**Hand-over after the orchard visit**

The customer supplies aircraft to a large farm-machinery manufacturer, which reopens the price every year. Growers now string trellis and net cables with tractors and ladders. They want a battery farm drone that flies along a row and draws the cable behind it. In spring the same aircraft sprays.

**Volume and price:** 30,000 a year. Aim for €5,000 ex works with one battery, and expect to be asked for 3% less each year.

**Work**
- Steady level pull of 200 N on a 10 mm rope with a spliced eye.
- Payload 40 kg. The hook must carry 400 N and drop the line under that load within 3 s, on command.
- A snagged line must part at 1,000 N.
- Take-off limit 92 kg.
- With any one motor dead, it must still hold itself up at 92 kg and land.
- At least 10 minutes of pulling per battery. The grower's chargers suit 52.2 V packs.
- One person changes the battery without tools, so it may weigh 15 kg at most.
- It must sense trees at 30 m, ahead and behind, in dust and at dusk.

**Size**
- Headlands are narrow: no more than 3.5 m over everything, either way.
- Folded by hand for the van: 1.3 m long, 1.3 m wide, 1.0 m high.

**Must mate with:** the customer's own spray tank, which has two 6 × 4 mm hoses and a four-pole M8 lead. The spray heads belong to the aircraft.

**Surroundings:** dust, spray chemicals, rain, and a hose-down every evening.

**Our side:** we are a casting and moulding house with an assembly hall. We have no composite shop and no certified aluminium welders.

# The design

**What the loads ask for**

At 92 kg the rotors must hold 902 N. I allow 1.4 g for gusts and pull-ups, so each of four corners sees 902 × 1.4 / 4 = 316 N; I design for 320 N. A 40 kg payload leaves 52 kg for the aircraft, and I budget 49 kg.

Pulling is gentler. At 49 kg the weight is 481 N, so a 200 N level pull tilts the aircraft by atan(200/481) = 23° and needs 521 N of thrust. The dead motor sizes the drives.

**Eight rotors inside 3.5 m**

Four large single rotors would hover on less power, but losing one drops the aircraft. Eight separate rotors of 1,372 mm need a ring of 1.79 m radius, which spans about 5 m. So the rotors sit in coaxial pairs on four arms. The pods stand 1,434 mm apart fore and aft, 62 mm more than a rotor's diameter. Over the tips the aircraft measures about 3.1 × 2.8 m.

If one rotor of a pair stops, the other must hold 226 N. I estimate full-load hover at 1,350 rpm and 8.5 N m for 113 N per rotor. At 2,000 rpm that scales to 113 × (2,000/1,350)² = 248 N and about 19 N m, or 4 kW. A direct-drive outrunner with a 100 × 33 mm stator and 48 rpm/V gives this; unloaded it turns at 48 × 52.2 = 2,506 rpm. A gearbox would add wear and noise.

The same motor works upright and inverted. A fixed hollow 20 mm spindle carries a 6004 and a 6804 bearing. In the two lower rear motors the spindle is longer and holds the spray head still beneath the turning rotor, with its lead and hose inside. The blades are moulded in glass-filled nylon and swing on steel bushes, so they fold.

**Arms that fold past each other**

Each arm is a bought carbon tube, 50 mm outside and 46 mm inside. Where it leaves its root fitting it carries 320 N × 0.608 m = 195 N m; on a section modulus of 3,480 mm³ that is 56 MPa. Both motors of a pod at full power could raise this to 87 MPa.

With all four roots at one height, the folded arms would meet on the aircraft's flank. The rear roots therefore sit 110 mm higher. The hinges are rolled 9° in front and 7° behind, so a front arm sinks as it folds and a rear arm rises. The front arms go first. Nylon clips on the side beams hold the folded tubes.

At the hinge the lift makes 320 × 0.748 = 239 N m. If the two bushes took all of it, 41 mm apart, each would see 5.8 kN, or 39 MPa on 10 × 15 mm. The stop face relieves them.

**A lock that shows when it is open**

A screwed collar can be left half tightened, and nobody sees it. I use a lever that draws a link over a hook. The pull line passes 1.8 mm inside the lever's pivot, so load keeps it shut, and a spring leaf snaps over its tip. An eccentric sets the pull to about 1 kN. At 70 mm from the hinge this gives 70 N m. Thrust presses the front arms onto their stops, but the rear hinges lean sideways by the same 7° as their rotors. Thrust has almost no moment about them, so there the lock does the holding. What lift, gusts and a lone motor's 19 N m of torque ask of its 70 N m must be worked out before release. A proximity sensor reads the link's nose in its hook.

**A frame without welding**

A welded tube frame needs welders we lack, and a carbon tub needs a composite shop. I cast a tray with two hinge forks for each end in A356, in gravity dies with sand cores, because forks and spigots are hollow. Two extruded 6063-T6 boxes, 34 × 72 × 1.5 mm, join them. They slide 66 mm over the spigots and are bonded and bolted.

At 320 N a pod, a beam carries at most 320 N × 0.717 m = 229 N m at mid-length, about 45 MPa at the crossbeam bolt holes; full power could raise this to 70 MPa. All holes go through both walls, so one beam serves both sides. Crush tubes carry the bolts where no spigot backs the walls. Two bent 28 mm hoops in cast sockets form the landing gear.

**Dropping a loaded line**

The simplest release draws a bolt out of the rope's eye. At 400 N and a friction of 0.3 on both sides, that takes 240 N, more than a small 200 N actuator has. So the eye hangs on a pivoted hook, 13 mm from its pivot, and the bolt holds the hook's tail at 61 mm. With the pull straight down, the bolt sees 400 × 13/61 = 85 N and draws with about 51 N. It frees the hook after 13.5 mm, or 1.7 s at 8 mm/s.

A rope bridle round the side beams holds a link on the centre line below the frame and keeps the line away from the rotors. After a drop, the only rope left aboard is the bridle. A bought swivel in the line parts at 1,000 N. The tow beam is held by four screws and comes off if the tank needs its room.

**Power, and a battery for one pair of hands**

Pulling takes about 4.2 kW at the shafts, roughly 100 A with losses. From 80% of 30 Ah that is 14 minutes. The fourteen-cell pack drops in between flared guides that catch it from 10 mm aside, and two thumb latches hold its lid. Its blades enter floating contacts, so the guides carry the weight and the socket doesn't.

At full load the pack gives 240 A. Two pairs of AWG4 leads share it along the side beams, crossing the bridle on small bridges. An upright board in the nose fuses each controller, and three sealed modules plug into its back. Each arm's harness runs inside its tube, with slack for the fold in the front or the rear tray. Each controller takes commands by CAN, and by a pulse line of its own if that fails.

**Dust, water and sight**

The motors stay open: ribs under a disc on each bell draw air through them. The boards are potted or gasketed, and the controllers' fins lie in the downwash. Cameras alone fail in dust, so a radar stands on the nose and another hangs under the rear brace. Two stereo cameras, a pilot camera, lamps and satellite antennas complete the set. The nose and tail covers and the radomes are ASA, which stands sunlight.

**What 30,000 a year pays for**

Roots, levers, mounts, motor bases, bells and controller cases are die-cast in A380. Covers, guards, boxes and blades are moulded; links, brackets and bridges are stamped. One root casting fits all four corners, two of them upside down. Tubes, bearings, stators, radars, cells and actuator are bought.

**Assembly and service**

Side beams are bonded to the frames first, then come crossbeams, guides, the bolts for all of these, clips and landing gear. Arms are built aside with motors, harness and controllers; each controller is plugged before it is seated. Each arm then gets shims that set its hinge play, its bolt and its lock. Electronics, covers, guards, blades, spray heads and battery follow. A blade changes with one pair of M8 bolts; on the two lower rear rotors the spray head must come off first.

**Check against the brief**

- 200 N pull: met on paper for thrust, at 23° of tilt. A level pull swings the bridle's link back, and the line then bears on the rear radar's radome, which hangs in its way: missed there. Moving the radar alone wouldn't free the line. The hook lies 481 mm high and 458 mm ahead of the rear brace, so at 23° a straight line would pass there at 481 − 458 × tan 23° = 287 mm, and the brace's underside is at 226 mm. New places for radar and brace, or another point of pull, have still to be worked out.
- 400 N on the hook, dropped within 3 s: met on paper. At the line's worst angle it acts 18 mm from the pivot, so the bolt sees 400 × 18/61 = 118 N and draws with 71 N, of the actuator's rated 150 N. The hook then bends at about 118 N × 48 mm / 152 mm³ = 37 MPa, and 304 steel yields near 200 MPa. The drop takes 1.7 s; friction in dirt, and the eye's run out through the link, are to be tested.
- Parting at 1,000 N: met by the swivel's rating if the snag lies behind it. The swivel sits near the line's far end, so a rope caught ahead of it is not covered: missed there, and only the release helps. The swivel must move up to just behind the bridle's link, leaving too little rope on the hook to reach the nearest rotor, 0.38 m away. How link, bridle and swivel hang together there has still to be worked out.
- 40 kg within 92 kg: missed for now. The 49 kg budget would meet it, but my present estimate of the parts is 53.7 kg and leaves 38.3 kg of payload. Castings and motors must lose 1.7 kg, plus whatever the stiffer blades, heavier leads and tank mounts asked for below add. Where to take it off has still to be worked out.
- One motor dead: missed for now. The thrust is there on paper, 248 N against 226 N, to be tested. But the surviving controller then draws more than its 60 A fuse is rated for, so the landing must be prompt. As a blown fuse would drop the aircraft, fuse, leads and plugs must, before any flight, be rated above the full-power draw on a nearly empty battery: 4,000/52.2 = 77 A at nominal voltage, more as that sags, plus losses. The controllers' plugs are rated for 70 A. The largest draw has still to be worked out, and with it the room that thicker leads and larger plugs need.
- Blade flutter is the weak spot here: I estimate its onset at 2,150 rpm, close above 2,000. The controllers cap the speed at 2,000 rpm, but under 8% is too thin a margin: missed for now. Before flight the blades must be made stiffer and their onset proved; their section and material have still to be worked out.
- 10 minutes of pulling: about 14 at 49 kg and 13 at 53.7 kg, to be tested.
- 52.2 V: met. Battery under 15 kg: about 12 kg. Change without tools: met.
- Sensing at 30 m: the radars are rated for 50 m; to be tested among trees. At 23° of tilt the front one points at the ground, so its maker must first tell us how far up it sees; if too little, its seat must be tilted back.
- 3.5 m spread: met, 3.1 m.
- Folded size: met, about 1.1 × 1.2 × 0.9 m with the lower rear blades turned back. By hand: levers and clips need no tools, and the clips should let go at about 100 N; the forces are to be tested.
- Tank: its hoses and lead are met by two couplings and an M8 socket. Holding the tank is missed for now: the frame needs mounts, laid out from the customer's drawing of the tank.
- Dust, chemicals and hose-down: to be tested.
- €5,000, and 3% less each year: not costed; the parts list must be priced before release. The shared root, beam and motor, and the cast, moulded and stamped parts serve it.

The model that follows doesn't have these changes yet, and can't be released without them.

design.py (build123d, millimetres) builds the pieces and their assembly, and ends with product, the parts list, where each made piece names the folder of its shop programs. Part 1 of 5:

FILE: design.py
"""Coaxial eight-rotor farm drone with its tank out, rigged to pull orchard cables.

+y is the nose, +x the right side. An arm has three frames, each with x outward along its tube:
root (on the stop face, z along the hinge), pod (where tube and motor axis cross) and motor (z along the spindle).
"""
import functools
import math
from collections import namedtuple

from build123d import *


DRAFT = 1.5
WALL = 2  # mouldings and small castings
CAST_WALL = 3
INSIDE_R, OUTSIDE_R, ROOT_R = WALL / 2, 1.5 * WALL, WALL / 4  # where a moulding's walls meet; at the root of a lip or screw seat
PITCH = {3: 0.5, 4: 0.7, 5: 0.8, 6: 1.0, 8: 1.25}  # ISO 261 coarse threads
CLEAR = {3: 3.4, 4: 4.5, 5: 5.5, 6: 6.6, 8: 8.4}  # ISO 273 clearance holes
SIDES = (1, -1)

# Arms. way: toward nose or tail; z: height of the root; rolls lean the top toward the lock.
End = namedtuple("End", "name way z sweep droop length hinge_roll pod_roll")
FRONT = End("front", 1, 494, 30, 0, 748, -9, 4.5)
REAR = End("rear", -1, 604, 31.3, 2.5, 717, 7, 7)
ROOT_X, ROOT_Y = 205, 344
FOLD = 114
MOTOR_LEAN = 4
TUBE_D, TUBE_BORE = 50, 46
TUBE_START, TUBE_STOP = 60, -68  # from the stop face and from the pod centre
ROTOR_ANGLES = {"right front": (170, 166), "left front": (132, 140), "right rear": (62, 36), "left rear": (16, 139)}
BLADE_SWING = {"right front upper": (8, -6), "right rear lower": (-13, 13)}

# Hinge and lock, in the root frame
HINGE_Y, HINGE_BOLT, HINGE_BUSH_D, HINGE_BARREL_D = -30, 10, 12, 22
ROOT_HALF_W, ROOT_HALF_H, ROOT_BLOCK, ROOT_LENGTH, SLEEVE_D = 31, 28, 58, 140, 58
ROOT_SCREW_X, ROOT_SCREW_Z = 118, 31
NECK, LUG_IN, LUG_OUT, LUG_R = 52, 29, 40, 13
BUSH_FLANGE, BUSH_FLANGE_D, HINGE_END_PLAY = 0.95, 16, 0.1
HINGE_SHIM = 0.2  # DIN 988, one on each flange, picked from 0.1 to 0.5 to set the end play of each die-cast root in its fork
LUG_FACE = ROOT_HALF_H + BUSH_FLANGE + HINGE_SHIM + HINGE_END_PLAY / 2  # the lugs' inner faces as milled
FORK_FLOOR, FORK_SIDE, FORK_CORNER, FORK_DRAFT = -13.5, -17, 5.5, 0.6
EDGE_BREAK = 0.3  # on the fork's milled edges, which a hand meets when it folds an arm
LOCK_NOSE, LOCK_PIVOT, LOCK_PIN = (-12, 40), (62, 42), (84, 40)  # the pull passes 1.8 mm inside the pivot
CAM_D, CAM_THROW, CAM_FLATS, CAM_COLLAR = 9, 0.8, 10, 4.5  # sets the lock's pull
LOCK_OPEN = 112
LOCK_RIDER, LOCK_ANCHOR, RIDER_D, LOCK_SPRING_Z = (38, 39), (6, 35.5), 4, 7.5  # the link's rider and the post of its spring
LOCK_RAMP = [(1, 28), (34.5, 28), (34.5, 43), (29, 46.8), (22, 50), (12, 51.2), (1, 51.2)]  # lifts the open link over the hook
SAFETY_SHEET, SAFETY_W, SAFETY_BEND, SAFETY_FLARE, SAFETY_TAB, SAFETY_OPEN = 0.5, 14, 2.5, 35, 8, 9  # the lever's safety catch
SAFETY_FOOT, SAFETY_KNEE, SAFETY_WINDOW, SAFETY_SCREWS = (112, 31.5), (151, 52), (36.4, 48.7), (116.5, 126.5)
TOOTH_TIP, TOOTH_Y, TOOTH_W = 152.8, 47.5, 6  # on the lever's tip
HEEL_Y = -36.9  # meets the neck when folded
LEVER_IN, LEVER_OUT, LEVER_END, LEVER_SLOT = 35, 49, 150, 11
LINK_SHEET, LINK_HALF, LINK_WEB = 2, 17.5, 12
CATCH_SCREWS = (-29, -40)
SENSOR_X, SENSOR_Y, SENSOR_H = -9, 10, 8
CLIP_X = {"front": 215, "rear": 192}  # where along a folded arm its clip holds it
CLIP_W, CLIP_WALL, CLIP_RIB, CLIP_FOOT = 36, 4, 2.4, (56, 40)
CLIP_JAW, CLIP_THROAT, CLIP_LIP, CLIP_OPEN = 3, 33, 57, 5.6  # the throat lies behind the tube's middle
CLIP_RIVETS = [(s * 18, t * 14) for s in SIDES for t in SIDES]

# Motor, in the motor frame
FOOT_Z, FOOT_HALF_X, FOOT_HALF_Y, FOOT_SCREW = 36, 30, 26, (24, 44)
BASE_Z, BASE_D, BASE_BOSS_Z = 53, 100, (50, 70)
STATOR_D, STATOR_H, STATOR_BORE, STATOR_Z, CARRIER_TOP = 100, 33, 70, 70, 100
LEAD_X, LEAD_Z = 22, 60  # where the phase leads leave
BELL_D, RING_Z, RING_TOP, RING_BORE = 111, 67, 108, 107
BELL_PLATE, BELL_TOP, BELL_BOTTOM = (110, 113), 119.5, 73.5
SPINDLE_D, SPINDLE_SEAT, SPINDLE_BORE, SPINDLE_TOP, STALK_END, STALK_D = 20, 24, 14, 120, 200, 19
BEARINGS = {"6804": (20, 23.8, 32, 7, 76), "6004": (20, 27, 42, 12, 104)}  # ISO 15 bore, inner ring, outside, width; height
BEARING_PRESS = 0.02  # ISO 286 N7 seats
CIRCLIP_Z = 116  # groove to DIN 471
DISC_D, DISC_RIBS = 135, 24
HUB_PCD, HUB_H, PIVOT_R = 58, 9, 38
BLADE_ROOT_H, BLADE_BUSH_D, BLADE_WASHER, CLAMP_H = 12, 12, 1, 7
BLADE_STOPS = {"upper": (-119, 135), "lower": (-131, 135)}  # against the hub and against the clamp
BLADE_Z = BELL_TOP + HUB_H + BLADE_WASHER + BLADE_ROOT_H / 2
BLADE_PLAY, BLADE_WEB = 0.3, 3.6
CLAMP_Z = BLADE_Z + BLADE_ROOT_H / 2 + BLADE_PLAY + BLADE_WASHER
# From the pivot: station, chord ahead, chord behind, thickness, pitch angle, share of aerofoil in the section
BLADE = [(8, 12, 12, 10, 0, 0), (28, 15, 16, 8.2, 2, 0.1), (55, 21, 29, 6.3, 12, 0.6), (90, 27, 46, 6.3, 19, 1), (130, 30, 53, 6.3, 20, 1),
         (180, 30, 52, 6.3, 19, 1), (250, 28, 47, 6.3, 16, 1), (330, 26, 42, 6.3, 13, 1), (410, 23, 37, 6, 11, 1),
         (490, 21, 32, 5.3, 9.5, 1), (570, 18, 27, 4.4, 8.5, 1), (648, 14, 23, 3, 7.5, 1)]

# Pod: mount, guard and speed controllers
MOUNT_HALF, MOUNT_GAP, MOUNT_TAIL, MOUNT_PEG_X = 30, 0.4, -186, -120
MOUNT_HEAD = [(-58, -30), (-52, -47), (-42, -BASE_Z), (42, -BASE_Z), (42, BASE_Z), (-42, BASE_Z), (-52, 47), (-58, 30)]
MOUNT_BOLTS = [(x, s * 32) for x in (-94, -148) for s in SIDES]
GUARD_R, GUARD_NECK_R, GUARD_BULGE, GUARD_BELT, GUARD_SHOULDER, GUARD_TOP = 72, 57, 16, 33, 60, 65
GUARD_SCREWS = [(-46, s * 45) for s in SIDES]
ESC_X, ESC_HALF, ESC_RIM, ESC_BACK, ESC_FIN_TOP = (-184, -16), 31, 32, 50, 59
ESC_FINS = [-160 + 7.5 * k for k in range(11)]
ESC_SCREWS = [(x, s * 25) for x in (-177, -23) for s in SIDES]
ESC_BOARD, ESC_BOARD_X, ESC_BOARD_BACK = (156, 56), -100, 46
ESC_BOARD_SCREWS = [(ESC_FINS[1], 0), (ESC_FINS[10], 0)]
ESC_WINDOW, ESC_RESTS = (-52, -24, -18.5, 18.5), [(-38, s * 24) for s in SIDES]
ESC_PAD, ESC_PAD_X, ESC_PAD_H = (44, 54), -118, 2.5  # squeezed by a fifth
ESC_ROW, LEAD_HOLE = 12.5, 3.2
ESC_SOCKETS = {"J1": ("bullet 2", 54, 0), "J2": ("bullet 3", 69, 0), "J3": ("M5 4", 56, 14)}  # supply, motor and signals, on the board
SOCKET_BODIES = {"bullet 2": (8, 20, 7), "bullet 3": (8, 33, 7), "M5": (7, 7, 7), "M8": (10, 10, 7), "SMA": (7.5, 7.5, 9.5), "XT90": (21, 10.5, 15),
                 "stud": (13, 13, 7)}
POTTING = 3  # resin over a board, round its sockets
PCB, POWER_PCB = 1.6, 2.4
VOLTS, MOTOR_AMPS, PHASE_AMPS, BATTERY_AMPS = 52.2, 28, 35, 240  # hovering at full load

# Atomizer, in the motor frame: height, inner and outer x, half width
ATOMIZER = [(-157, -15.5, 15.5, 15), (-200, -16.5, 16.5, 15.5), (-212, -32, 21, 19), (-250, -54, 14, 21), (-305, -97, -24, 27), (-360, -100, -40, 27)]
ATOMIZER_X, ATOMIZER_Z, SPRAY_DISC_D, STALK_PEG_Z, MOTOR_PEG_Z = -70, -362, 86, 180, 18
STALK_BAND = (-159, -167)
ATOMIZER_SCREWS = [(-21, -219), (-34, -296)]

# Frame
TRAY_IN, TRAY_OUT, TRAY_HALF_H, FRAME_WALL = 269, 351, 47, 3.6
RADAR_EARS = [(s * 66, y) for s in SIDES for y in (263, 357)]
HOOD_EARS = [(s * 106, 262) for s in SIDES]
TAIL_EARS = [(s * x, y) for s in SIDES for x, y in ((104, -358), (40, -372))]
DRAIN, COUPLING = (80, 283), (104, -332)  # in the floor
BEAM_X, BEAM_W, BEAM_H, BEAM_WALL = 157, 34, 72, 1.5
BEAM_SLOPE = math.degrees(math.atan2(REAR.z - FRONT.z, 2 * TRAY_IN))
BEAM_HALF = 274
SPIGOT_TIP, SPIGOT_SEAT, BOND_LINE, SPIGOT_STOCK = 208, 262, 0.1, 1  # from the beam's middle; milled between these
BEAM_BOLTS, BEAM_SCREWS = [(250, s * 26) for s in SIDES], [(219, s * 26) for s in SIDES]  # from the beam's middle and centre line
CRUSH_TUBE_D = 8
CROSS_W, CROSS_H, CROSS_PORT, CROSS_DROP, CROSS_HOLE_X = 40, 28, 13, 23, 45
CROSSBEAM_Y, TOW_BEAM_Y = -80, 60

# Landing gear: corners of a hoop as (y, height), from its front top to its rear top
LEG_D, LEG_WALL, LEG_BEND, LEG_LEAN, TRACK = 28, 1.5, 56, 7, 232
HOOP = [(310, 440), (338, 80), (250, -1.5), (95, 108), (-175, 108), (-352, 0.4), (-440, 80), (-312, 549)]
SOCKET_D, SOCKET_BORE, SOCKET_DEPTH, SOCKET_FLANGE, SOCKET_BOLT = 36, 28.2, 62, 5, 45
SOCKET_SCREWS = [(126, 284), (152, 283), (126, 337)]
BRACE_D, BRACE_WALL, BRACE_Z = 20, 1.5, {"front": 270, "rear": 236}
TEE_SCREWS, TEE_GAP, TEE_FLANGE, TEE_WALL = [(-22, 0), (30, 18), (30, -18)], 0.3, 3.5, 3

# Nose and tail
RADAR_D, RADAR_BASE_H, RADOME_H, RADAR_PCD, RADAR_LEAD_Y = 114, 69, 129, 70, 22
RADAR_SHEET = 3
RADAR_Y, REAR_RADAR = 356, (-120, -408, 164)
BRACKET_SHEET, BRACKET_X, BRACKET_W, BRACKET_Y, BRACKET_TOP = 4, 102, 20, 420, 553
BRACKET_FOOT, BRACKET_TAB = 312, 378
BRACKET_FRAME_Y, BRACKET_CHIN_Y, BRACKET_HOOD_Y, BRACKET_STEREO_Y = (321, 339), (370, 400), 386, 404
HUB_BOARD, HUB_BOARD_Z, HUB_BOARD_LIFT = (220, 92), 499, 9
HUB_SCREWS = [(s * BRACKET_X, v) for s in SIDES for v in (-36, 0, 36)]
HUB_STUDS, POWER_STUDS, STUD_HOLE = {"plus": (80, -15), "minus": (80, -38)}, {"plus": (48, -12), "minus": (48, 12)}, 6
BARRIER, BARRIER_AT = (38, 4, 20), (89, -26.5)  # between two studs, it also keeps their lugs from turning
PLUG_ROWS, PLUG_LEVELS = {"front": 7, "rear": 32}, {"upper": 6.25, "lower": -6.25}
# The distribution board's sockets as (kind, across, up), seen from the front; those of the left side have twins on the right
SIDE_SOCKETS = {**{pole: ("stud", *at) for pole, at in HUB_STUDS.items()},
                **{f"{end} {level}": ("XT90", 84, v + up) for end, v in PLUG_ROWS.items() for level, up in PLUG_LEVELS.items()},
                **{f"{end} signals": ("M8 8", 66, v) for end, v in PLUG_ROWS.items()},
                "atomizer": ("M8 4", 45, 22), "sensors": ("M8 6", 45, 38), "GNSS": ("SMA", 8, -32), "lamp": ("M5 3", 24, 8)}
HUB_SOCKETS = {**{f"{side} {name}": (kind, s * u, v) for s, side in ((-1, "right"), (1, "left")) for name, (kind, u, v) in SIDE_SOCKETS.items()},
               "right link": ("SMA", -64, -32), "left link": ("SMA", -52, -32), "battery data": ("M5 3", -58, -12), "tow release": ("M5 3", -44, -4),
               "front radar": ("M8 4", 27, -28), "rear radar": ("M8 4", 28, 38), "compass": ("M5 4", -28, 38), "upper stereo": ("M5 4", 0, 30),
               "lower stereo": ("M5 4", 0, -2), "pilot camera": ("M8 5", -27, -22), "tank": ("M8 4", 52, -26)}
PLUGS = {name: f"J{k}" for k, name in enumerate(HUB_SOCKETS, 1)}
MEZZANINE, MEZZANINE_V, MEZZANINE_GRIP = (22, 7.4, 10), -20, 4  # the modules' receptacles, and how deep their plugs enter
MODULE, MODULE_PITCH, MODULE_BOARD = (58, 84, 18), 60, (48, 60)
GASKET_SHEET, GASKET, GASKET_STOP_D = 2, 1.6, 5.6  # free and fitted
MODULE_SCREWS = [(s * 24, t * 37) for s in SIDES for t in SIDES]
MODULE_BOARD_SCREWS, MODULE_BOARD_DEPTH = [(19, 25), (-19, -25)], 5.2
NOSE_SEAM, NOSE_FLOOR, NOSE_FRONT, NOSE_DECK, DECK_SLOPE, NOSE_CAP = 541, 432, 520, 560, 6.5, 42
NOSE_CAP_SCREWS = [(s * 128, 528) for s in SIDES]
STEREO_X, STEREO_Z = 65, 578
LAMP_X, LAMP_Z, LAMP_D, LOW_STEREO_Z = 80, 514, 34, 470
PILOT_Y, PILOT_DROP = 478, 34
WHIP_X, WHIP_Y = 78, 374
TANK_SOCKET = (-96, 490)  # in the chin's floor
CHEEK, CHEEK_Z = (40, 38, 22), 477  # low enough to clear the open lock lever
HOOD_VENTS, HOOD_HOOK_X = (496, 502, 508), 63
TAIL_SEAM, TAIL_FLOOR, TAIL_SHOULDER, TAIL_TOP, TAIL_BACK = 575, 542, 682, 700, -428
TAIL_SCREWS = [(s * 50, -335) for s in SIDES]
GNSS_X, GNSS_Y, GNSS_Z = 158, -302, 708
COMPASS, COMPASS_EARS = (0, -385, 688), [(s * 18, 0) for s in SIDES]  # under the tail hood, far from the battery's current

# Battery and its socket
BATTERY_Y, BATTERY_HALF_X, BATTERY_HALF_Y = -189, 130, 70
BATTERY_BOTTOM, BATTERY_STEP, BATTERY_SEAM, BATTERY_TOP = 402, 648, 676, 698
BATTERY_NOSE_Z, BATTERY_COLLAR = 606, 6.5
BATTERY_SCREWS = [(s * 127, t * 67) for s in SIDES for t in SIDES]
HANDLE_X, BATTERY_FOOT = 72, 6
BATTERY_DRAFT, KEEL_X, KEEL_Y, KEEL_LEAD, GUIDE_PLAY, GUIDE_FLARE = 0.6, 135.5, (8, 26), 7, 0.3, 10  # two keels a side wedge into the guides
LATCH_GRIP, LATCH_ROOT, LATCH_OPEN = 3.5, 636, 6  # over the lid; where the latch bends, and by how many degrees
CELL_PAD, BUTTON_D, BUTTON_SEAL = (110, 70, 10), 14, 1.5
GUIDE_BOLTS = [(0, 615), (0, 560)]
POWER_BOARD, POWER_BOARD_LIFT, POWER_BOX = (170, 46), 9, (200, 56, 30)
POWER_SCREWS = [(s * 34, t * 17) for s in SIDES for t in SIDES]
POWER_LID_SCREWS = [(s * 89, t * 23) for s in SIDES for t in SIDES]
POWER_WINDOW, POWER_SEAL_X, POWER_RIB = 38, 92.7, (38, 64, -1.3, 1.3)  # the rib parts the two studs
POWER_SEAL_HOLES = {**{pole: ((y, 22.6), 8.3) for pole, (_, y) in POWER_STUDS.items()}, "data": ((0, 14), 3.3)}

# What holds the wiring; each hole suits its bundle
RUBBER, GROMMET_X, GROMMET_HOLE, TIE_MOUNT_H = 5, -100, 14, 5
RADAR_GROMMET = 16
COMB, COMB_X, COMB_Z = (54, 84), 102, 498
COMB_HOLES = {"front": ((-13, -6), 13), "rear": ((12, 22), 14), "supply": ((12, -26), 17), "frame": ((-13, 29), 7.5)}

# Tow kit
ROPE_D, RELEASE_STROKE, SWIVEL_HALF = 10, 25, 22
SEAR, HOOK_PIVOT, HOOK_SEAT, HOOK_SHEET, HOOK_PIN, HOOK_OPEN = (-47, -17), (14, -25), -18.5, 5, 5, 221  # as (y, z) under the tow beam
BRIDLE_Y = (142, 174)  # the turns round each side beam
BRIDGE_Y, BRIDGE_SPAN, BRIDGE_RISE, BRIDGE_FOOT, BRIDGE_W, BRIDGE_SHEET = 158, 60, 15, 17, 30, 1.5
BRIDGE_RIVETS = [(s * (BRIDGE_SPAN / 2 + 10), 0) for s in SIDES]
ACTUATOR_SCREWS = [(66, SEAR[0] + 13), (120, SEAR[0] - 13)]
TOW_RING = (0, 165, 335)
ROPE_ON_GROUND = [(60, 215), (-39, 291), (-9, 453), (111, 624), (236, 679), (326, 630), (328, 480), (240, 330), (81, 291), (-92, 234),
                  (-190, 108), (-205, -34), (-142, -158), (-15, -189), (127, -132), (240, 67), (328, 300), (468, 380), (652, 352),
                  (906, 262), (1178, 160), (1440, 130), (1637, 20), (1923, -10), (2273, 76)]

ADD, CUT, KEEP = Mode.ADD, Mode.SUBTRACT, Mode.INTERSECT
X, Y, Z = Vector(1, 0, 0), Vector(0, 1, 0), Vector(0, 0, 1)


# ---------------------------------------------------------------- features

def sin(angle):
    return math.sin(math.radians(angle))


def cos(angle):
    return math.cos(math.radians(angle))


def tan(angle):
    return math.tan(math.radians(angle))


def ring_of(count, radius, start=0):
    return [(radius * cos(start + 360 * k / count), radius * sin(start + 360 * k / count)) for k in range(count)]


def spot(frame, *point):
    """A point of a frame, seen from outside it."""
    return (frame * Pos(*point)).position


def heading(frame, way):
    return spot(frame, way) - frame.position


def facing(at, way):
    """A place whose z points along way."""
    return Plane(Vector(at), z_dir=Vector(way)).location


def corner_arc(before, corner, after, radius):
    """Start, middle and end of the arc that rounds a corner."""
    a, b = (before - corner).normalized(), (after - corner).normalized()
    half = a.get_angle(b) / 2
    return corner + a * (radius / tan(half)), corner + (a + b).normalized() * (radius / sin(half) - radius), corner + b * (radius / tan(half))


def outline(points, radius, inset=0.0):
    """Sketch of an anticlockwise polygon with round corners; a third number is that corner's own radius."""
    corners = [Vector(*p[:2]) for p in points]
    moved, radii = [], []
    for k, corner in enumerate(corners):
        a, b = (corner - corners[k - 1]).normalized(), (corners[(k + 1) % len(corners)] - corner).normalized()
        moved.append(corner + Z.cross(a + b) * (inset / (1 + a.dot(b))))
        radii.append(max((points[k][2] if len(points[k]) > 2 else radius) - inset * math.copysign(1, a.cross(b).Z), 0.6))
    arcs = [corner_arc(moved[k - 1], p, moved[(k + 1) % len(moved)], radii[k]) for k, p in enumerate(moved)]
    return Face(Wire([e for k, arc in enumerate(arcs) for e in (Edge.make_line(arcs[k - 1][2], arc[0]), Edge.make_three_point_arc(*arc))]))


def both_sides(right):
    """A symmetric polygon from its right half, listed toward +y."""
    return [*right, *((-p[0], *p[1:]) for p in reversed(right))]


def rect(x0, x1, y0, y1, radius, inset=0.0):
    (x0, x1), (y0, y1) = sorted((x0, x1)), sorted((y0, y1))
    return outline([(x0, y0), (x1, y0), (x1, y1), (x0, y1)], radius, inset)


def panel(width, height, radius, inset=0.0):
    return rect(-width / 2, width / 2, -height / 2, height / 2, radius, inset)


def polygon(points):
    return Face(Wire.make_polygon([Vector(*p) for p in points]))


def stadium(x0, x1, radius):
    a, b = x0 + radius, x1 - radius
    return Face(Wire([Edge.make_line((a, -radius), (b, -radius)), Edge.make_three_point_arc((b, -radius), (x1, 0), (b, radius)),
                      Edge.make_line((b, radius), (a, radius)), Edge.make_three_point_arc((a, radius), (x0, 0), (a, -radius))]))


def pad(sketch, start, end, on=Plane.XY, draft=DRAFT, mode=ADD):
    """Extrudes a sketch between two heights over a plane; it narrows from start to end by the draft."""
    sketch = sketch if sketch.normal_at().Z > 0 else -sketch
    prism = extrude(sketch, abs(end - start), taper=draft, mode=Mode.PRIVATE).solid()
    add(on.location * Pos(0, 0, start) * (prism if end > start else prism.mirror(Plane.XY)), mode=mode)


def turned(profile, on=Plane.XY, at=(0, 0), mode=ADD):
    """Revolves a profile of (radius, height) about a plane's normal."""
    add(on.location * Pos(*at) * revolve(polygon([(r, 0, z) for r, z in profile]), Axis.Z, mode=Mode.PRIVATE).solid(), mode=mode)


def posts(spots, d, start, end, on=Plane.XY, draft=DRAFT, mode=ADD):
    """A pattern of round bosses, or cored holes, d across at start."""
    top = d / 2 - abs(end - start) * tan(draft)
    post = revolve(polygon([(0, 0, start), (d / 2, 0, start), (top, 0, end), (0, 0, end)]), Axis.Z, mode=Mode.PRIVATE).solid()
    add([on.location * Pos(*at) * post for at in spots], mode=mode)


def rod(d, start, end, on=Plane.XY, at=(0, 0), mode=ADD):
    posts([at], d, start, end, on, 0, mode)


def block(x0, x1, y0, y1, z0, z1, mode=ADD):
    pad(polygon([(x0, y0), (x1, y0), (x1, y1), (x0, y1)]), z0, z1, draft=0, mode=mode)


def stack(levels, mode=ADD):
    """Lofts facets through (height or place, sketch)."""
    loft([(at if isinstance(at, Location) else Pos(0, 0, at)) * sketch for at, sketch in levels], ruled=True, mode=mode)


def inside_corners(piece, sharp=15):
    """The edges at which two faces of a piece meet in a notch, turning by more than sharp degrees."""
    sides = {}
    for face in piece.faces():
        for edge in face.edges():
            sides.setdefault(edge, []).append(face.normal_at(edge @ 0.5))
    return ShapeList(edge for edge, ways in sides.items() if ways[0].get_angle(ways[-1]) > sharp and ways[0].cross(ways[-1]).dot(edge % 0.5) < 0)


def lying_at(edges, *heights, axis=Axis.Z):
    """Those edges that lie at one of the heights."""
    return ShapeList(edge for edge in edges if any(all(abs((edge @ share).dot(axis.direction) - h) < 0.01 for share in (0, 0.5, 1)) for h in heights))


def round_corners(piece, *seats, axis=Axis.Z):
    """Rounds a moulding's inside corners; those round the screw seats at the heights given leave room for the heads."""
    fillet((corners := inside_corners(piece)) - lying_at(corners, *seats, axis=axis), INSIDE_R)
    if seats:
        fillet(lying_at(inside_corners(piece), *seats, axis=axis), ROOT_R)


def hole(at, along, d, depth, **more):
    return {"at": Vector(at), "along": Vector(along), "d": d, "depth": depth, **more}


def tapped(at, along, size, length):
    return hole(at, along, round(size - PITCH[size], 1), length + 3 * PITCH[size], tap=size, tap_depth=length)


def holes_in(frame, holes):
    return [{**h, "at": spot(frame, h["at"]), "along": heading(frame, h["along"])} for h in holes]


def drill(holes):
    """Cuts drilled, reamed, countersunk and tapped holes."""
    for h in holes:
        r, depth = h.get("ream", h["d"]) / 2, h["depth"]
        mouth = [(r, -1)]
        if "tap" in h:
            mouth = [(h["tap"] / 2, -1), (h["tap"] / 2, h["tap_depth"]), (r, h["tap_depth"])]
        if "countersink" in h:
            mouth = [(h["countersink"] / 2, -1), (h["countersink"] / 2, 0), (r, h["countersink"] / 2 - r)]
        turned([(0, -1), *mouth, (r, depth), (0, depth)], Plane(h["at"], z_dir=h["along"]), mode=CUT)


def drilled(blank, holes):
    with BuildPart() as piece:
        add(blank)
        drill(holes)
    return piece.part


def other_hand(shape, about):
    with BuildPart() as piece:
        add(mirror(shape, about, mode=Mode.PRIVATE))
    return piece.part


def sleeve(bore, d, length, edge=0.0):
    with BuildPart() as piece:
        turned([(bore / 2, 0), (d / 2, 0), (d / 2, length), (bore / 2, length)])
        if edge:
            chamfer(piece.edges().filter_by(GeomType.CIRCLE), edge)
    return piece.part


# ---------------------------------------------------------------- where things lie

FLIP = Rot(180, 0, 0)
LEAN = Rot(0, -MOTOR_LEAN, 0)  # the motor frame in the pod frame
SIDE, LEANT_SIDE = Plane.XZ, Plane(LEAN * Plane.XZ.location)
CENTRE = [(0, 0)]


def arm_line(side, end):
    sweep = end.way * end.sweep
    return Pos(side * ROOT_X, end.way * ROOT_Y, end.z) * Rot(0, 0, sweep if side > 0 else 180 - sweep) * Rot(0, end.droop, 0)


def root_frame(side, end):
    """The hinge lies toward -y and the lock toward +y; two of the four roots are fitted upside down."""
    hand = side * end.way
    return arm_line(side, end) * Rot(-hand * end.hinge_roll + (0 if hand > 0 else 180), 0, 0)


def pod_frame(side, end):
    return arm_line(side, end) * Pos(end.length, 0, 0) * Rot(-side * end.way * end.pod_roll, 0, 0)


def beam_frame(side):
    return Pos(side * BEAM_X, 0, (FRONT.z + REAR.z) / 2) * Rot(-BEAM_SLOPE, 0, 0)


def beam_z(y):
    return (FRONT.z + REAR.z) / 2 - y * tan(BEAM_SLOPE)


def hoop_frame(side):
    """The hoop lies in its frame's YZ plane."""
    return Pos(side * TRACK, 0, 0) * Rot(0, -side * LEG_LEAN, 0)


def leg_line(side, end):
    """A leg's top, and the way down it."""
    top, knee = (spot(hoop_frame(side), 0, *p) for p in HOOP[::end.way][:2])
    return top, (knee - top).normalized()


def brace_end(side, end):
    top, down = leg_line(side, end)
    return top + down * ((BRACE_Z[end.name] - top.Z) / down.Z)


# ---------------------------------------------------------------- motor

@functools.cache
def motor_base_casting():
    top = BASE_Z + CAST_WALL
    with BuildPart() as base:
        posts(CENTRE, BASE_D, BASE_Z, top)
        pad(rect(46, BASE_D / 2 + 0.5, -12, 12, 2), BASE_Z, top)  # land for the gate
        turned([(31, top), (37, top), (36.7, STATOR_Z + 0.5), (35.9, STATOR_Z + 0.5), (35.4, CARRIER_TOP), (32.2, CARRIER_TOP)])
        pad(panel(2 * FOOT_HALF_X, 2 * FOOT_HALF_Y, 3), BASE_Z, FOOT_Z)
        pad(outline(both_sides([(19.5, -23.5), (19.5, -17), (27.5, -17), (27.5, 17), (19.5, 17), (19.5, 23.5)]), 2), FOOT_Z, BASE_Z, mode=CUT)
        posts(CENTRE, 32, BASE_Z, BASE_BOSS_Z[1])
        posts(CENTRE, 32, BASE_Z, BASE_BOSS_Z[0])
        for angle in (60, 180, 300):
            pad(rect(14, 33.5, -1.6, 1.6, 1), top, BASE_BOSS_Z[1] - 2, Plane.XY.rotated((0, 0, angle)))
        posts(CENTRE, SPINDLE_SEAT - 0.8, *BASE_BOSS_Z[::-1], mode=CUT)
        posts(ring_of(12, 43.5, 15), 7, top, BASE_Z, draft=3, mode=CUT)  # air inlets
        pad(rect(LEAD_X - 5.3, LEAD_X + 4.9, -11, 11, 3), top, BASE_Z, draft=3, mode=CUT)
        pad(rect(27, 40, -11.5, 11.5, 1.5), CARRIER_TOP, top, mode=CUT)  # keys the stator's lead block
    return base.part


def motor_base_holes():
    return [tapped((x * FOOT_SCREW[0], s * FOOT_HALF_Y, FOOT_SCREW[1]), -s * Y, 6, 12) for x in SIDES for s in SIDES]


def make_motor_base():
    seat, bore = STATOR_BORE / 2 - 0.02, SPINDLE_SEAT / 2
    with BuildPart() as base:
        add(motor_base_casting())
        turned([(seat, STATOR_Z), (40, STATOR_Z), (40, CARRIER_TOP), (seat - 0.5, CARRIER_TOP), (seat, CARRIER_TOP - 0.5)], mode=CUT)
        rod(2 * bore, *BASE_BOSS_Z, mode=CUT)
        drill(motor_base_holes())
    return base.part


def spindle_outside(top):
    """Radius and height from the free end to the flange."""
    r, seat, shoulder, flange = SPINDLE_D / 2, SPINDLE_SEAT / 2 + 0.025, BEARINGS["6804"][4], BASE_BOSS_Z[0]
    stalk = [(STALK_D / 2 - 0.5, top), (STALK_D / 2, top - 0.5)] if top > SPINDLE_TOP else []
    return [*stalk, (r - 0.5, SPINDLE_TOP), (r, SPINDLE_TOP - 0.5), (r, shoulder), (seat - 0.4, shoulder), (seat, shoulder - 1),
            (seat, flange), (14, flange), (14, flange - 3)]


def stalk_holes():
    return [hole((0, STALK_D / 2, STALK_PEG_Z), -Y, 4.2, STALK_D + 1)]


def make_spindle(top=SPINDLE_TOP):
    outside = spindle_outside(top)
    with BuildPart() as spindle:
        turned([*outside, (SPINDLE_BORE / 2, outside[-1][1]), (SPINDLE_BORE / 2, top)])
        turned([(9.5, CIRCLIP_Z), (11, CIRCLIP_Z), (11, CIRCLIP_Z + 1.3), (9.5, CIRCLIP_Z + 1.3)], mode=CUT)  # DIN 471, 20 mm
    return spindle.part


def make_stalk_spindle():
    return drilled(make_spindle(STALK_END), stalk_holes())


SPACER = (SPINDLE_D + 0.2, 23.6, BEARINGS["6004"][4] - BEARINGS["6804"][4] - BEARINGS["6804"][3])


def make_bearing_spacer():
    return sleeve(*SPACER)


def make_stator():
    """36 wound teeth on a laminated ring; its three leads leave a potted block beside the spindle."""
    top = STATOR_Z + STATOR_H
    with BuildPart() as stator:
        with BuildSketch(Plane.XY.offset(STATOR_Z)):
            Circle(STATOR_D / 2)
            Circle(STATOR_BORE / 2, mode=CUT)
            with PolarLocations(STATOR_D / 2, 36):
                Rectangle(3, 2, mode=CUT)
        extrude(amount=STATOR_H)
        for z, up in ((STATOR_Z, -1), (top, 1)):
            turned([(38.5, z), (48, z), (48, z + 3 * up), (46, z + 5 * up), (40.5, z + 5 * up), (38.5, z + 3 * up)])
        pad(rect(LEAD_X - 4.5, 44, -10.3, 10.3, 2), LEAD_Z, STATOR_Z - 1, draft=0)
    return stator.part


def make_magnet_ring():
    gap, yoke = STATOR_D / 2 + 0.7, RING_BORE / 2
    with BuildPart() as ring:
        turned([(yoke, RING_Z), (BELL_D / 2 - 0.6, RING_Z), (BELL_D / 2, RING_Z + 0.6), (BELL_D / 2, RING_TOP), (yoke, RING_TOP),
                (yoke, STATOR_Z + STATOR_H), (gap, STATOR_Z + STATOR_H), (gap, STATOR_Z), (yoke, STATOR_Z)])
    return ring.part


def bell_bore():
    (_, _, small, _, low), (_, _, large, _, high) = BEARINGS["6804"], BEARINGS["6004"]
    small, large = small - BEARING_PRESS, large - BEARING_PRESS
    return [(large / 2 + 0.5, BELL_TOP), (large / 2, BELL_TOP - 0.5), (large / 2, high), (small / 2 + 0.5, high), (small / 2, high - 0.5),
            (small / 2, low), (14.5, low), (14.5, BELL_BOTTOM)]


@functools.cache
def bell_casting():
    under, over = BELL_PLATE
    with BuildPart() as bell:
        turned([(20.6, BELL_TOP), (20.2, 104.5), (15.7, 104.5), (15.1, 76.5), (14.1, 76.5), (14, BELL_BOTTOM), (19, BELL_BOTTOM), (19.5, 98),
                (24, 102), (24.3, under), (50.5, under), (51, 104), (53.9, 104), (54, RING_TOP - 0.5), (BELL_D / 2 - 0.1, RING_TOP - 0.5),
                (BELL_D / 2, under), (BELL_D / 2 - 0.1, over), (24.8, over), (24.6, BELL_TOP)])
        posts(ring_of(4, HUB_PCD / 2, 45), 10.5, under, BELL_TOP)
        posts(ring_of(4, HUB_PCD / 2, 45), 10.5, under, 106)
        for face in (106, BELL_TOP):
            posts(ring_of(4, HUB_PCD / 2, 45), 3.8, face, under, mode=CUT)
        posts(ring_of(12, 42.5), 13, over, under, draft=3, mode=CUT)  # air outlets
    return bell.part


def bell_holes():
    return [tapped((*at, BELL_TOP), -Z, 5, 15.5) for at in ring_of(4, HUB_PCD / 2, 45)]


def make_bell():
    spigot = RING_BORE / 2 - 0.02
    with BuildPart() as bell:
        add(bell_casting())
        turned([(0, BELL_TOP), *bell_bore(), (0, BELL_BOTTOM)], mode=CUT)
        turned([(spigot - 0.5, 104), (spigot, 104.5), (spigot, RING_TOP), (60, RING_TOP), (60, 104)], mode=CUT)
        drill(bell_holes())
    return bell.part


def make_cooling_disc():
    """Its ribs draw air through the motor; the bell's four bosses turn it."""
    under = BELL_TOP - WALL
    with BuildPart() as disc:
        turned([(25.1, under), (DISC_D / 2, under), (DISC_D / 2 - 0.02, under + 1.3), (DISC_D / 2 - 6, BELL_TOP), (25.2, BELL_TOP)])
        for k in range(DISC_RIBS):
            pad(rect(44, DISC_D / 2 - 1.5, -0.8, 0.8, 0.6), under, BELL_PLATE[1], Plane.XY.rotated((0, 0, 360 * (k + 0.5) / DISC_RIBS)))
        posts(ring_of(4, HUB_PCD / 2, 45), 10.7, BELL_TOP, under, mode=CUT)
        posts(ring_of(2, PIVOT_R), 9, BELL_TOP, under, mode=CUT)  # room for the blade bolts' tips
        posts(ring_of(4, 50, 45), 3.5, BELL_TOP, under, mode=CUT)  # drains
    return disc.part


# ---------------------------------------------------------------- propeller

def lozenge(waist, ear):
    """Sketch round a middle circle and the two blade pivots."""
    angle = math.degrees(math.asin((waist - ear) / PIVOT_R))
    long, wide = waist / sin(angle), waist / cos(angle)
    return outline([(long, 0, ear), (0, wide, waist), (-long, 0, ear), (0, -wide, waist)], ear)


HUB_SPIGOT, HUB_BORE = BEARINGS["6004"][2] - 0.06, 36


@functools.cache
def prop_hub_forging():
    with BuildPart() as hub:
        pad(lozenge(37, 15), -1, HUB_H + 1, draft=5)
        posts(CENTRE, HUB_SPIGOT + 3, -1, CIRCLIP_Z - BELL_TOP - 1, draft=5)
    return hub.part


def prop_hub_holes():
    return [*(hole((*at, HUB_H), -Z, CLEAR[5], HUB_H + 1, countersink=11.2) for at in ring_of(4, HUB_PCD / 2, 45)),
            *(tapped((s * PIVOT_R, 0, HUB_H), -Z, 8, HUB_H + 2.5) for s in SIDES)]


def make_prop_hub():
    """Its spigot centres it in the bell and holds the big bearing's outer ring down."""
    low, r = CIRCLIP_Z - BELL_TOP, HUB_SPIGOT / 2
    with BuildPart() as hub:
        add(prop_hub_forging())
        turned([(HUB_BORE / 2, low), (r - 0.4, low), (r, low + 0.4), (r, 0), (60, 0), (60, HUB_H), (HUB_BORE / 2, HUB_H)], mode=KEEP)
        drill(prop_hub_holes())
    return hub.part


@functools.cache
def prop_clamp_forging():
    with BuildPart() as clamp:
        pad(lozenge(21, 15), -1, CLAMP_H, draft=5)
        fillet(clamp.edges().group_by(Axis.Z)[-1], 2)
        turned([(0, CLAMP_H), (17, CLAMP_H), (13, CLAMP_H + 3), (0, CLAMP_H + 3)])
    return clamp.part


def prop_clamp_holes(stalk):
    return [hole((s * PIVOT_R, 0, CLAMP_H), -Z, CLEAR[8], CLAMP_H + 1) for s in SIDES] + [hole((0, 0, CLAMP_H + 3), -Z, STALK_D + 3, CLAMP_H + 4)] * stalk


def make_prop_clamp(stalk=False):
    with BuildPart() as clamp:
        add(prop_clamp_forging())
        split(bisect_by=Plane.XY, keep=Keep.TOP)
        drill(prop_clamp_holes(stalk))
    return clamp.part


def make_stalk_clamp():
    return make_prop_clamp(stalk=True)


def camber_line(row, hand):
    """Points from the leading to the trailing edge, each with half the thickness there."""
    x, ahead, behind, thick, angle, foil = row
    line = []
    for k in range(9):
        t = 1 - cos(90 * k / 8)
        wing = 5 * (0.2969 * math.sqrt(t) - 0.126 * t - 0.3516 * t ** 2 + 0.2843 * t ** 3 - 0.1036 * t ** 4)  # NACA four-digit
        y = ahead - t * (ahead + behind)
        rise = y * tan(angle) + foil * 0.2 * (ahead + behind) * t * (1 - t)
        line.append((Vector(x, hand * y, rise), thick * (foil * wing + (1 - foil) * math.sqrt(t * (1.12 - t)) / 1.12) + 0.5 * t))
    return line


def blade_faces(row, hand):
    """The upper and the lower side of a section, each from the leading to the trailing edge."""
    line, sides = camber_line(row, hand), []
    for up in SIDES:
        points = [p + Z * (up * half) for p, half in line]
        sides.append(Edge.make_spline(points, [Z * (up * line[1][1]), points[-1] - points[-2]], parameters=list(range(len(points))), scale=False))
    return sides


def blade_eye():
    half, r = BLADE_ROOT_H / 2, 16
    turned([(0, -half), (r - 1, -half), (r - 0.2, 1 - half), (r, -0.2), (r, 0.2), (r - 0.2, half - 1), (r - 1, half), (0, half)], Plane.XY.rotated((0, 0, 150)))
    pad(polygon([(-r - 1, -half), (0.48 - r, -half), (0.4 - r, 0), (0.48 - r, half), (-r - 1, half)]), -5, 5, SIDE, 0, CUT)  # the gate is cut off at this flat


def blade_pockets(hand, up, mode=ADD):
    """They core the root out: a groove in each face of the eye, and three slots under the neck."""
    turned([(9.2, up * 8), (9.5, up * BLADE_WEB / 2), (12.5, up * BLADE_WEB / 2), (12.8, up * 8)], Plane.XY.rotated((0, 0, 150)), mode=mode)
    for y in (-7.4, 0, 7.4) if up < 0 else ():
        pad(rect(13.8 if y else 15.6, 46, y - 2.6, y + 2.6, 2.4), -10, 0, Plane(Pos(0, 0, 2) * Rot(3 * hand, 3, 0)), mode=mode)


def blade(hand):
    """hand 1 turns anticlockwise, seen from above."""
    sections = [blade_faces(row, hand) for row in BLADE]
    with BuildPart() as piece:
        loft([Face(Wire([upper, lower, Edge.make_line(upper @ 1, lower @ 1)])) for upper, lower in sections])
        blade_eye()
        for up in SIDES:
            blade_pockets(hand, up, CUT)
        rod(BLADE_BUSH_D + 0.2, -BLADE_ROOT_H, BLADE_ROOT_H, mode=CUT)
    return piece.part


def make_blade_ccw():
    return blade(1)


def make_blade_cw():
    return blade(-1)


def make_blade_spring():
    """Lies in the eye's groove, 8.8 long when free."""
    length = (BLADE_ROOT_H - BLADE_WEB) / 2 + BLADE_PLAY
    inside = [(9.8 + 0.6 * (k % 2), length * k / 4) for k in range(5)]
    with BuildPart() as spring:
        turned([*inside, *((22 - r, z) for r, z in reversed(inside))])
    return spring.part


def make_blade_washer():
    return sleeve(BLADE_BUSH_D + 0.3, 27, BLADE_WASHER)


# ---------------------------------------------------------------- mount, guards and speed controller

@functools.cache
def mount_casting():
    """The half toward -y: a tray that takes both motor feet, and a saddle that clamps the tube."""
    floor, r = MOUNT_HALF - CAST_WALL, TUBE_D / 2
    with BuildPart() as mount:
        rod(TUBE_D + 2 * CAST_WALL, MOUNT_TAIL - 2, -55, Plane.YZ)
        pad(rect(MOUNT_TAIL, 0, -50, 50, 3), MOUNT_GAP, 40, SIDE, mode=KEEP)
        pad(outline(MOUNT_HEAD, 6), MOUNT_GAP, MOUNT_HALF, LEANT_SIDE)
        pad(rect(-154, -88, -34, 34, 4), MOUNT_GAP, 4, SIDE)
        posts(MOUNT_BOLTS, 11, MOUNT_GAP, 9, SIDE)
        posts(ESC_SCREWS[:2], 8.6, MOUNT_GAP, MOUNT_HALF, SIDE)
        pad(outline(MOUNT_HEAD, 6, CAST_WALL), 0, floor, LEANT_SIDE, mode=CUT)
        pad(panel(2 * FOOT_HALF_X + 2, 140, 2), 0, floor, LEANT_SIDE, mode=CUT)
        for up in SIDES:  # pads that lie on the motor foot's tapered side
            seat = Plane(LEAN * Pos(0, -FOOT_HALF_Y, up * BASE_Z) * Rot(up * DRAFT, 0, 0) * SIDE.location)
            posts([(s * FOOT_SCREW[0], up * (FOOT_SCREW[1] - BASE_Z)) for s in SIDES], 15, 2.5, 0, seat, draft=10)
        posts(GUARD_SCREWS, 8, floor, floor - 5, LEANT_SIDE)
        posts(ESC_SCREWS[2:], 7.5, floor, floor - 3, SIDE)
        turned([(0, -200), (r, -200), (r, TUBE_STOP), (r - 2, TUBE_STOP + 1), (r - 2, -45), (0, -45)], Plane.YZ, mode=CUT)
        posts([(MOUNT_PEG_X, 0)], 6, r + 1, r - 2, SIDE, draft=0.6)
        pad(rect(*ESC_WINDOW, 3), floor - 2, MOUNT_HALF + 1, SIDE, mode=CUT)
    return mount.part


def mount_holes(side):
    """side -1 takes the clamp screws' heads, side 1 their threads."""
    y = side * MOUNT_HALF
    leant = [*(hole((s * FOOT_SCREW[0], y, t * FOOT_SCREW[1]), -side * Y, CLEAR[6], 6) for s in SIDES for t in SIDES),
             *(tapped((x, y, z), -side * Y, 4, 9.6) for x, z in GUARD_SCREWS)]
    clamp = [tapped((x, 9, z), -Y, 5, 10) if side > 0 else hole((x, -9, z), Y, CLEAR[5], 10) for x, z in MOUNT_BOLTS]
    return holes_in(LEAN, leant) + clamp + [tapped((x, y, z), -side * Y, 3, 9.2) for x, z in ESC_SCREWS]


def make_mount_right():
    return drilled(mount_casting(), mount_holes(-1))


def make_mount_left():
    return drilled(other_hand(mount_casting(), Plane.XZ), mount_holes(1))


def guard_skin(inset):
    """The barrel with its collar and screw wells, inset below the outer face."""
    neck, belt, top = GUARD_NECK_R - inset, GUARD_R - inset, GUARD_TOP + 2 + inset
    rows = [(top, neck, 1), (GUARD_SHOULDER - inset / 3, neck, 1), (GUARD_BELT + 3 - inset / 3, belt - 1.2, GUARD_BULGE - 1), (GUARD_BELT - 3, belt, GUARD_BULGE)]
    rows += [(-z, r, bulge) for z, r, bulge in reversed(rows)]
    with BuildPart() as skin:
        stack([(LEAN * Pos(0, 0, z), stadium(-r, r + bulge, r)) for z, r, bulge in rows])
        pad(rect(-78 - 4 * inset, -20, -35.5, 35.5, 4, inset), -1, ESC_BACK + 3.5 - inset, SIDE)
        posts(GUARD_SCREWS, 10.6 + 1.6 * inset, 70, MOUNT_HALF + WALL - inset, LEANT_SIDE, mode=CUT)
    return skin.part


def make_guard_right():
    with BuildPart() as guard:
        add(guard_skin(0))
        add(guard_skin(WALL), mode=CUT)
        pad(rect(-100, 100, -GUARD_TOP, GUARD_TOP, 4), 0.1, 80, LEANT_SIDE, draft=1, mode=KEEP)
        pad(rect(-73, 110, -90, 90, 4), 0, 80, SIDE, draft=1, mode=KEEP)
        posts(GUARD_SCREWS, CLEAR[4] + 0.1, MOUNT_HALF + 4, MOUNT_HALF - 1, LEANT_SIDE, draft=0, mode=CUT)
    return guard.part


def make_guard_left():
    return other_hand(make_guard_right(), Plane.XZ)


@functools.cache
def esc_case_casting():
    floor, x, y = ESC_BACK - WALL, (ESC_X[1] - ESC_X[0]) / 2 - WALL, ESC_HALF - WALL
    room = both_sides([(x - 9, -y), (x - 9, 8 - y, 3), (x, 8 - y), (x, y - 8), (x - 9, y - 8, 3), (x - 9, y)])  # leaves a lug in each corner
    with BuildPart() as case:
        pad(rect(*ESC_X, -ESC_HALF, ESC_HALF, 6), ESC_RIM, ESC_BACK)
        chamfer(case.edges().group_by(Axis.Z)[-1], 0.8)
        pad(Pos(ESC_BOARD_X, 0) * outline(room, 2), ESC_RIM, floor, mode=CUT)
        posts(ESC_SCREWS, 3.2, ESC_RIM, ESC_BACK, draft=0.8, mode=CUT)
        for x in ESC_FINS:
            pad(rect(x - 1.5, x + 1.5, 2 - ESC_HALF, ESC_HALF - 2, 1), ESC_BACK, ESC_FIN_TOP, draft=3)
        posts(ESC_BOARD_SCREWS, 7, ESC_BACK, ESC_FIN_TOP - 1, draft=3)
        posts(ESC_BOARD_SCREWS + ESC_RESTS, 7, floor, ESC_BOARD_BACK, draft=3)
        pad(rect(-178, -171, -14, 14, 2), floor, ESC_BACK, draft=3, mode=CUT)  # lamp window
    return case.part


def esc_case_holes():
    return [*(hole((*at, ESC_RIM), Z, CLEAR[3], ESC_BACK - ESC_RIM + 1) for at in ESC_SCREWS), *(tapped((*at, ESC_BOARD_BACK), Z, 3, 7.5) for at in ESC_BOARD_SCREWS)]


def make_esc_case():
    return drilled(esc_case_casting(), esc_case_holes())


def esc_well(mode=ADD):
    pad(rect(*ESC_WINDOW, 3), MOUNT_HALF, ESC_BOARD_BACK - PCB, draft=0.6, mode=mode)


def make_esc_cover():
    """Its collar is bedded on the board round the sockets, and potted."""
    with BuildPart() as cover:
        pad(rect(*ESC_X, -ESC_HALF, ESC_HALF, 6), ESC_RIM, MOUNT_HALF)
        pad(rect(*ESC_WINDOW, 3, -1.6), ESC_RIM, ESC_BOARD_BACK - PCB - 0.1, draft=0.6)
        fillet(inside_corners(cover), ROOT_R)
        esc_well(CUT)
        posts(ESC_SCREWS, CLEAR[3] + 0.1, MOUNT_HALF, ESC_RIM, mode=CUT)
    return cover.part


def socket_body(kind):
    return SOCKET_BODIES.get(kind) or SOCKET_BODIES[kind.split()[0]]


def socket_holes(sockets, on=Plane.XY):
    for kind, *at in sockets.values():
        pad(Pos(*at) * panel(*socket_body(kind)[:2], 0.2, -0.2), 0, 8, on, 0, CUT)


ESC_BOARD_SEAT = Pos(ESC_BOARD_X, 0, ESC_BOARD_BACK) * FLIP


def make_esc_potting():
    with BuildPart() as resin:
        esc_well()
        split(bisect_by=Plane.XY.offset(ESC_BOARD_BACK - PCB - POTTING), keep=Keep.TOP)
        socket_holes(ESC_SOCKETS, Plane(ESC_BOARD_SEAT))
    return resin.part


def make_esc_lens():
    edge = (ESC_X[0] + 1.4, -164, 1.4 - ESC_HALF, ESC_HALF - 1.4, 4.5)
    with BuildPart() as lens:
        pad(rect(*edge), ESC_BACK, ESC_BACK + WALL)
        pad(rect(*edge[:2], -20, 20, 4, 0.5), ESC_BACK, ESC_FIN_TOP)
        fillet(lens.edges().group_by(Axis.Z)[-1], 2)
        pad(rect(*edge[:2], -20, 20, 4, 2.5), ESC_BACK, ESC_FIN_TOP - 2, mode=CUT)
        round_corners(lens, ESC_BACK + WALL)
        posts(ESC_SCREWS[:2], CLEAR[3] + 0.1, ESC_BACK + WALL, ESC_BACK, mode=CUT)
    return lens.part


def make_thermal_pad():
    with BuildPart() as sheet:
        pad(panel(*ESC_PAD, 2), 0, ESC_PAD_H, draft=0)
    return sheet.part


def bare_board(edge, holes, thickness=PCB):
    with BuildPart() as board:
        pad(edge, 0, thickness, draft=0)
        for spots, d in holes:
            posts(spots, d, 0, thickness, draft=0, mode=CUT)
    return board.part


def esc_board_edge():
    x, y = ESC_BOARD[0] / 2, ESC_BOARD[1] / 2
    return outline(both_sides([(x - 6, -y), (x - 6, 8 - y), (x, 8 - y), (x, y - 8), (x - 6, y - 8), (x - 6, y)]), 2)

def bullet_pins(kind):
    count = int(kind.split()[1])
    return [((count - 1) / 2 - k) * ESC_ROW for k in range(count)]


def make_esc_board():
    pins = [(x, y) for kind, x, _ in (ESC_SOCKETS["J1"], ESC_SOCKETS["J2"]) for y in bullet_pins(kind)]
    return bare_board(esc_board_edge(), [([(x - ESC_BOARD_X, y) for x, y in ESC_BOARD_SCREWS], 3.2), (pins, LEAD_HOLE)])


# ---------------------------------------------------------------- atomizer

def atomizer_skin(inset):
    (top, *first), (bottom, *last) = ATOMIZER[0], ATOMIZER[-1]
    rows = [(top + 1, *first), *ATOMIZER[1:-1], (bottom - 3, *last)]
    with BuildPart() as skin:
        stack([(z, stadium(x0 + 1.15 * inset, x1 - 1.15 * inset, r - inset)) for z, x0, x1, r in rows])
        pad(rect(-130, 50, ATOMIZER_Z, top, 5, inset), -inset, 40, SIDE, mode=KEEP)
    return skin.part


def atomizer_openings():
    with BuildPart() as openings:
        rod(STALK_D, -110, -STALK_END - 1)
        rod(42, -312, ATOMIZER_Z - 50, at=(ATOMIZER_X, 0))
        rod(11, -252, -290, at=(1, 0))  # the hose comes out here
    return openings.part


def atomizer_shell(heads):
    """The half toward -y. Ribs cradle the stalk and the motor, and a peg locks into each."""
    with BuildPart() as inside:
        for z in (-196, -325):
            pad(rect(-120, 40, z - 1.2, z + 1.2, 0.8), 30, 0, SIDE, draft=0.75)
        posts(ATOMIZER_SCREWS, 12.5 if heads else 7.6, 30, 0, SIDE, draft=0.75)
        posts(ATOMIZER_SCREWS, 3.9 if heads else 2.9, 0, 30, SIDE, draft=0.55, mode=CUT)
        add(atomizer_skin(WALL / 2), mode=KEEP)
    with BuildPart() as shell:
        add(atomizer_skin(0))
        add(atomizer_skin(WALL), mode=CUT)
        add(inside.part)
        add(atomizer_openings(), mode=CUT)
        posts([(0, -STALK_PEG_Z)], 4.1, 14, SPINDLE_BORE / 2 + 0.3, SIDE, draft=1)
        posts([(ATOMIZER_X, ATOMIZER_Z + MOTOR_PEG_Z)], 4.1, 25.5, 17.5, SIDE, draft=1)
        if heads:
            posts(ATOMIZER_SCREWS, 8.2, 30, 3, SIDE, draft=0.75, mode=CUT)
    return shell.part


def make_atomizer_right():
    return atomizer_shell(heads=True)


def make_atomizer_left():
    return other_hand(atomizer_shell(heads=False), Plane.XZ)


def make_stalk_band():
    """Keeps the shell's halves shut on the stalk under a knock."""
    (top, _, x0, r0), (low, _, x1, r1) = ATOMIZER[:2]
    shares = [(z, (top + 1 - z) / (top + 1 - low)) for z in STALK_BAND]
    with BuildPart() as band:
        for t, mode in ((0.5, ADD), (0, CUT)):
            stack([(z, stadium(-x0 - s * (x1 - x0) - t, x0 + s * (x1 - x0) + t, r0 + s * (r1 - r0) + t)) for z, s in shares], mode)
    return band.part


def hose_barb(root, tip):
    """Profile of a nipple for PU hose 6x4."""
    return [(0, root), (2.1, root), (2.1, tip - 7), (2.5, tip - 7), (2.1, tip - 3.5), (2.5, tip - 3.5), (1.8, tip), (0, tip)]


def make_atomizer_motor():
    """Sealed motor on a feed plate with a hose barb."""
    with BuildPart() as motor:
        turned([(0, 46), (19, 46), (21, 44), (21, -0.3), (38, -0.3), (41, -3), (41, -8), (4.05, -8), (4.05, 30), (0, 30)])
        turned(hose_barb(38, 52), Plane.YZ, at=(0, -4.5))
        for s in SIDES:
            rod(4.1, s * 17, s * 22, SIDE, at=(0, MOTOR_PEG_Z), mode=CUT)
    return motor.part


def make_atomizer_shaft():
    with BuildPart() as shaft:
        rod(8, 30, -22)
        block(3, 5, -5, 5, -22, -12, mode=CUT)
        rod(4, -22, -12, mode=CUT)
    return shaft.part


def make_spray_disc():
    r = SPRAY_DISC_D / 2
    with BuildPart() as disc:
        turned([(0, -24.5), (r - 0.1, -24.5), (r, -22), (6.8, -22), (6.5, -12), (0, -12)])
        for k in range(24):
            pad(rect(18, r - 1, -0.8, 0.8, 0.6), -22, -15, Plane.XY.rotated((0, 0, 15 * k)))
        with BuildSketch(Plane.XY.offset(-22.1)):  # the shaft's flat drives it
            Circle(4.02)
            with Locations((8.02, 0)):
                Rectangle(10, 10, mode=CUT)
        extrude(amount=11, taper=-0.6, mode=CUT)
        rod(CLEAR[4], -25, -21, mode=CUT)
    return disc.part


# ---------------------------------------------------------------- arm, hinge and lock

def root_passage():
    return rect(-15, 25.5, -23, 23, 8)


def lever_horn():
    """The open lever's roof lands on this."""
    near, far = (spot(Pos(*LOCK_PIVOT) * Rot(0, 0, LOCK_OPEN), LEVER_SLOT - 0.25, v) for v in (2.5, 9))
    return [(far.X, 28), (near.X + 1, 28), (near.X, near.Y), (far.X, far.Y)]


@functools.cache
def arm_root_casting():
    w, h, r = ROOT_HALF_W, ROOT_HALF_H, SLEEVE_D / 2
    with BuildPart() as root:
        for up in SIDES:
            pad(rect(-6, ROOT_BLOCK, -w, w, 4), 0, up * h)
        block(-10, 0, -40, 40, -40, 40, mode=CUT)  # the stop face
        turned([(0, 56), (h - 1, 56), (h - 0.5, ROOT_BLOCK + 1), (r, ROOT_BLOCK + 14), (r, ROOT_LENGTH - 8), (r + 1, ROOT_LENGTH - 7), (r + 1, ROOT_LENGTH - 1),
                (r, ROOT_LENGTH), (0, ROOT_LENGTH)], Plane.YZ)
        for up in SIDES:
            posts([(0, HINGE_Y)], HINGE_BARREL_D, 0, up * h)
            pad(outline([(LOCK_PIVOT[0] + u, v) for u, v in ((-7.5, 17), (26, 17), (26, 29.5), (6, LEVER_IN + 0.5), (6, 42), (-6, 42), (-7.5, 31))], 2), 0, up * 3.2)
            pad(Pos(*LOCK_PIVOT) * panel(14, 14, 4), 0, up * 9)
            pad(rect(100, 106, 20, LEVER_IN + 0.35, 1.5), 0, up * 17)  # the shut lever lies on this
            pad(outline(lever_horn(), 0.8), 0, up * 3.2)
            pad(outline(LOCK_RAMP, 2), 0, up * 3.2)
            pad(rect(SAFETY_FOOT[0], ROOT_LENGTH - 9, 26, SAFETY_FOOT[1], 1), 0, up * 5, draft=1)
            posts([(ROOT_SCREW_X, 0)], 12, up * 24, up * ROOT_SCREW_Z)
            pad(rect(-3, 9.5, -20.2, -15, 1), up * h, up * (h - 3), draft=5, mode=CUT)  # clears the fork's corner
            for x in (11.2, 26.4, 41.6):
                pad(rect(x, x + 12.2, -12, 24, 3), up * h, up * (h - 2.5), draft=5, mode=CUT)
            for span in ((11.2, 15.2), (20.2, 35.5), (38.5, 53.8)):
                pad(rect(*span, up * 1.5, up * 24, 1.8), w + 1, 18.5, SIDE, draft=2, mode=CUT)
        pad(rect(15.5, 19.9, -25, 25, 1), w - 1.5, -HEEL_Y, SIDE)
        pad(root_passage(), -1, TUBE_START - 4, Plane.YZ, draft=1, mode=CUT)
        stack([(Plane.YZ.offset(x).location, rect(y, 0, -z, z, r)) for x, y, z, r in ((-1, -18.7, 22.6, 3), (7, -18.5, 22.4, 3), (15, -14.4, 21.8, 7))], CUT)  # flared for the harness
        turned([(0, TUBE_START - 4), (22, TUBE_START - 4), (22.5, TUBE_START), (23.8, TUBE_START), (24.7, ROOT_LENGTH), (0, ROOT_LENGTH)], Plane.YZ, mode=CUT)
        for up in SIDES:
            posts([(0, HINGE_Y)], HINGE_BUSH_D - 0.6, up * h, 0, draft=1, mode=CUT)
            posts([LOCK_PIVOT], 7.4, up * 9, 0, mode=CUT)
    return root.part


def arm_root_holes():
    return [hole((0, HINGE_Y, ROOT_HALF_H), -Z, HINGE_BUSH_D - 0.3, 2 * ROOT_HALF_H + 2, ream=HINGE_BUSH_D),
            hole((*LOCK_PIVOT, 9), -Z, 7.8, 20, ream=8), hole((*LOCK_ANCHOR, 3.2), -Z, RIDER_D, 8),
            *(tapped((x, SAFETY_FOOT[1], 0), -Y, 3, 7.5) for x in SAFETY_SCREWS),
            *(tapped((ROOT_SCREW_X, 0, up * ROOT_SCREW_Z), -up * Z, 5, 9) for up in SIDES)]


def make_arm_root():
    with BuildPart() as root:
        add(arm_root_casting())
        rod(TUBE_D + 0.2, TUBE_START, ROOT_LENGTH, Plane.YZ, mode=CUT)
        drill(arm_root_holes())
    return root.part
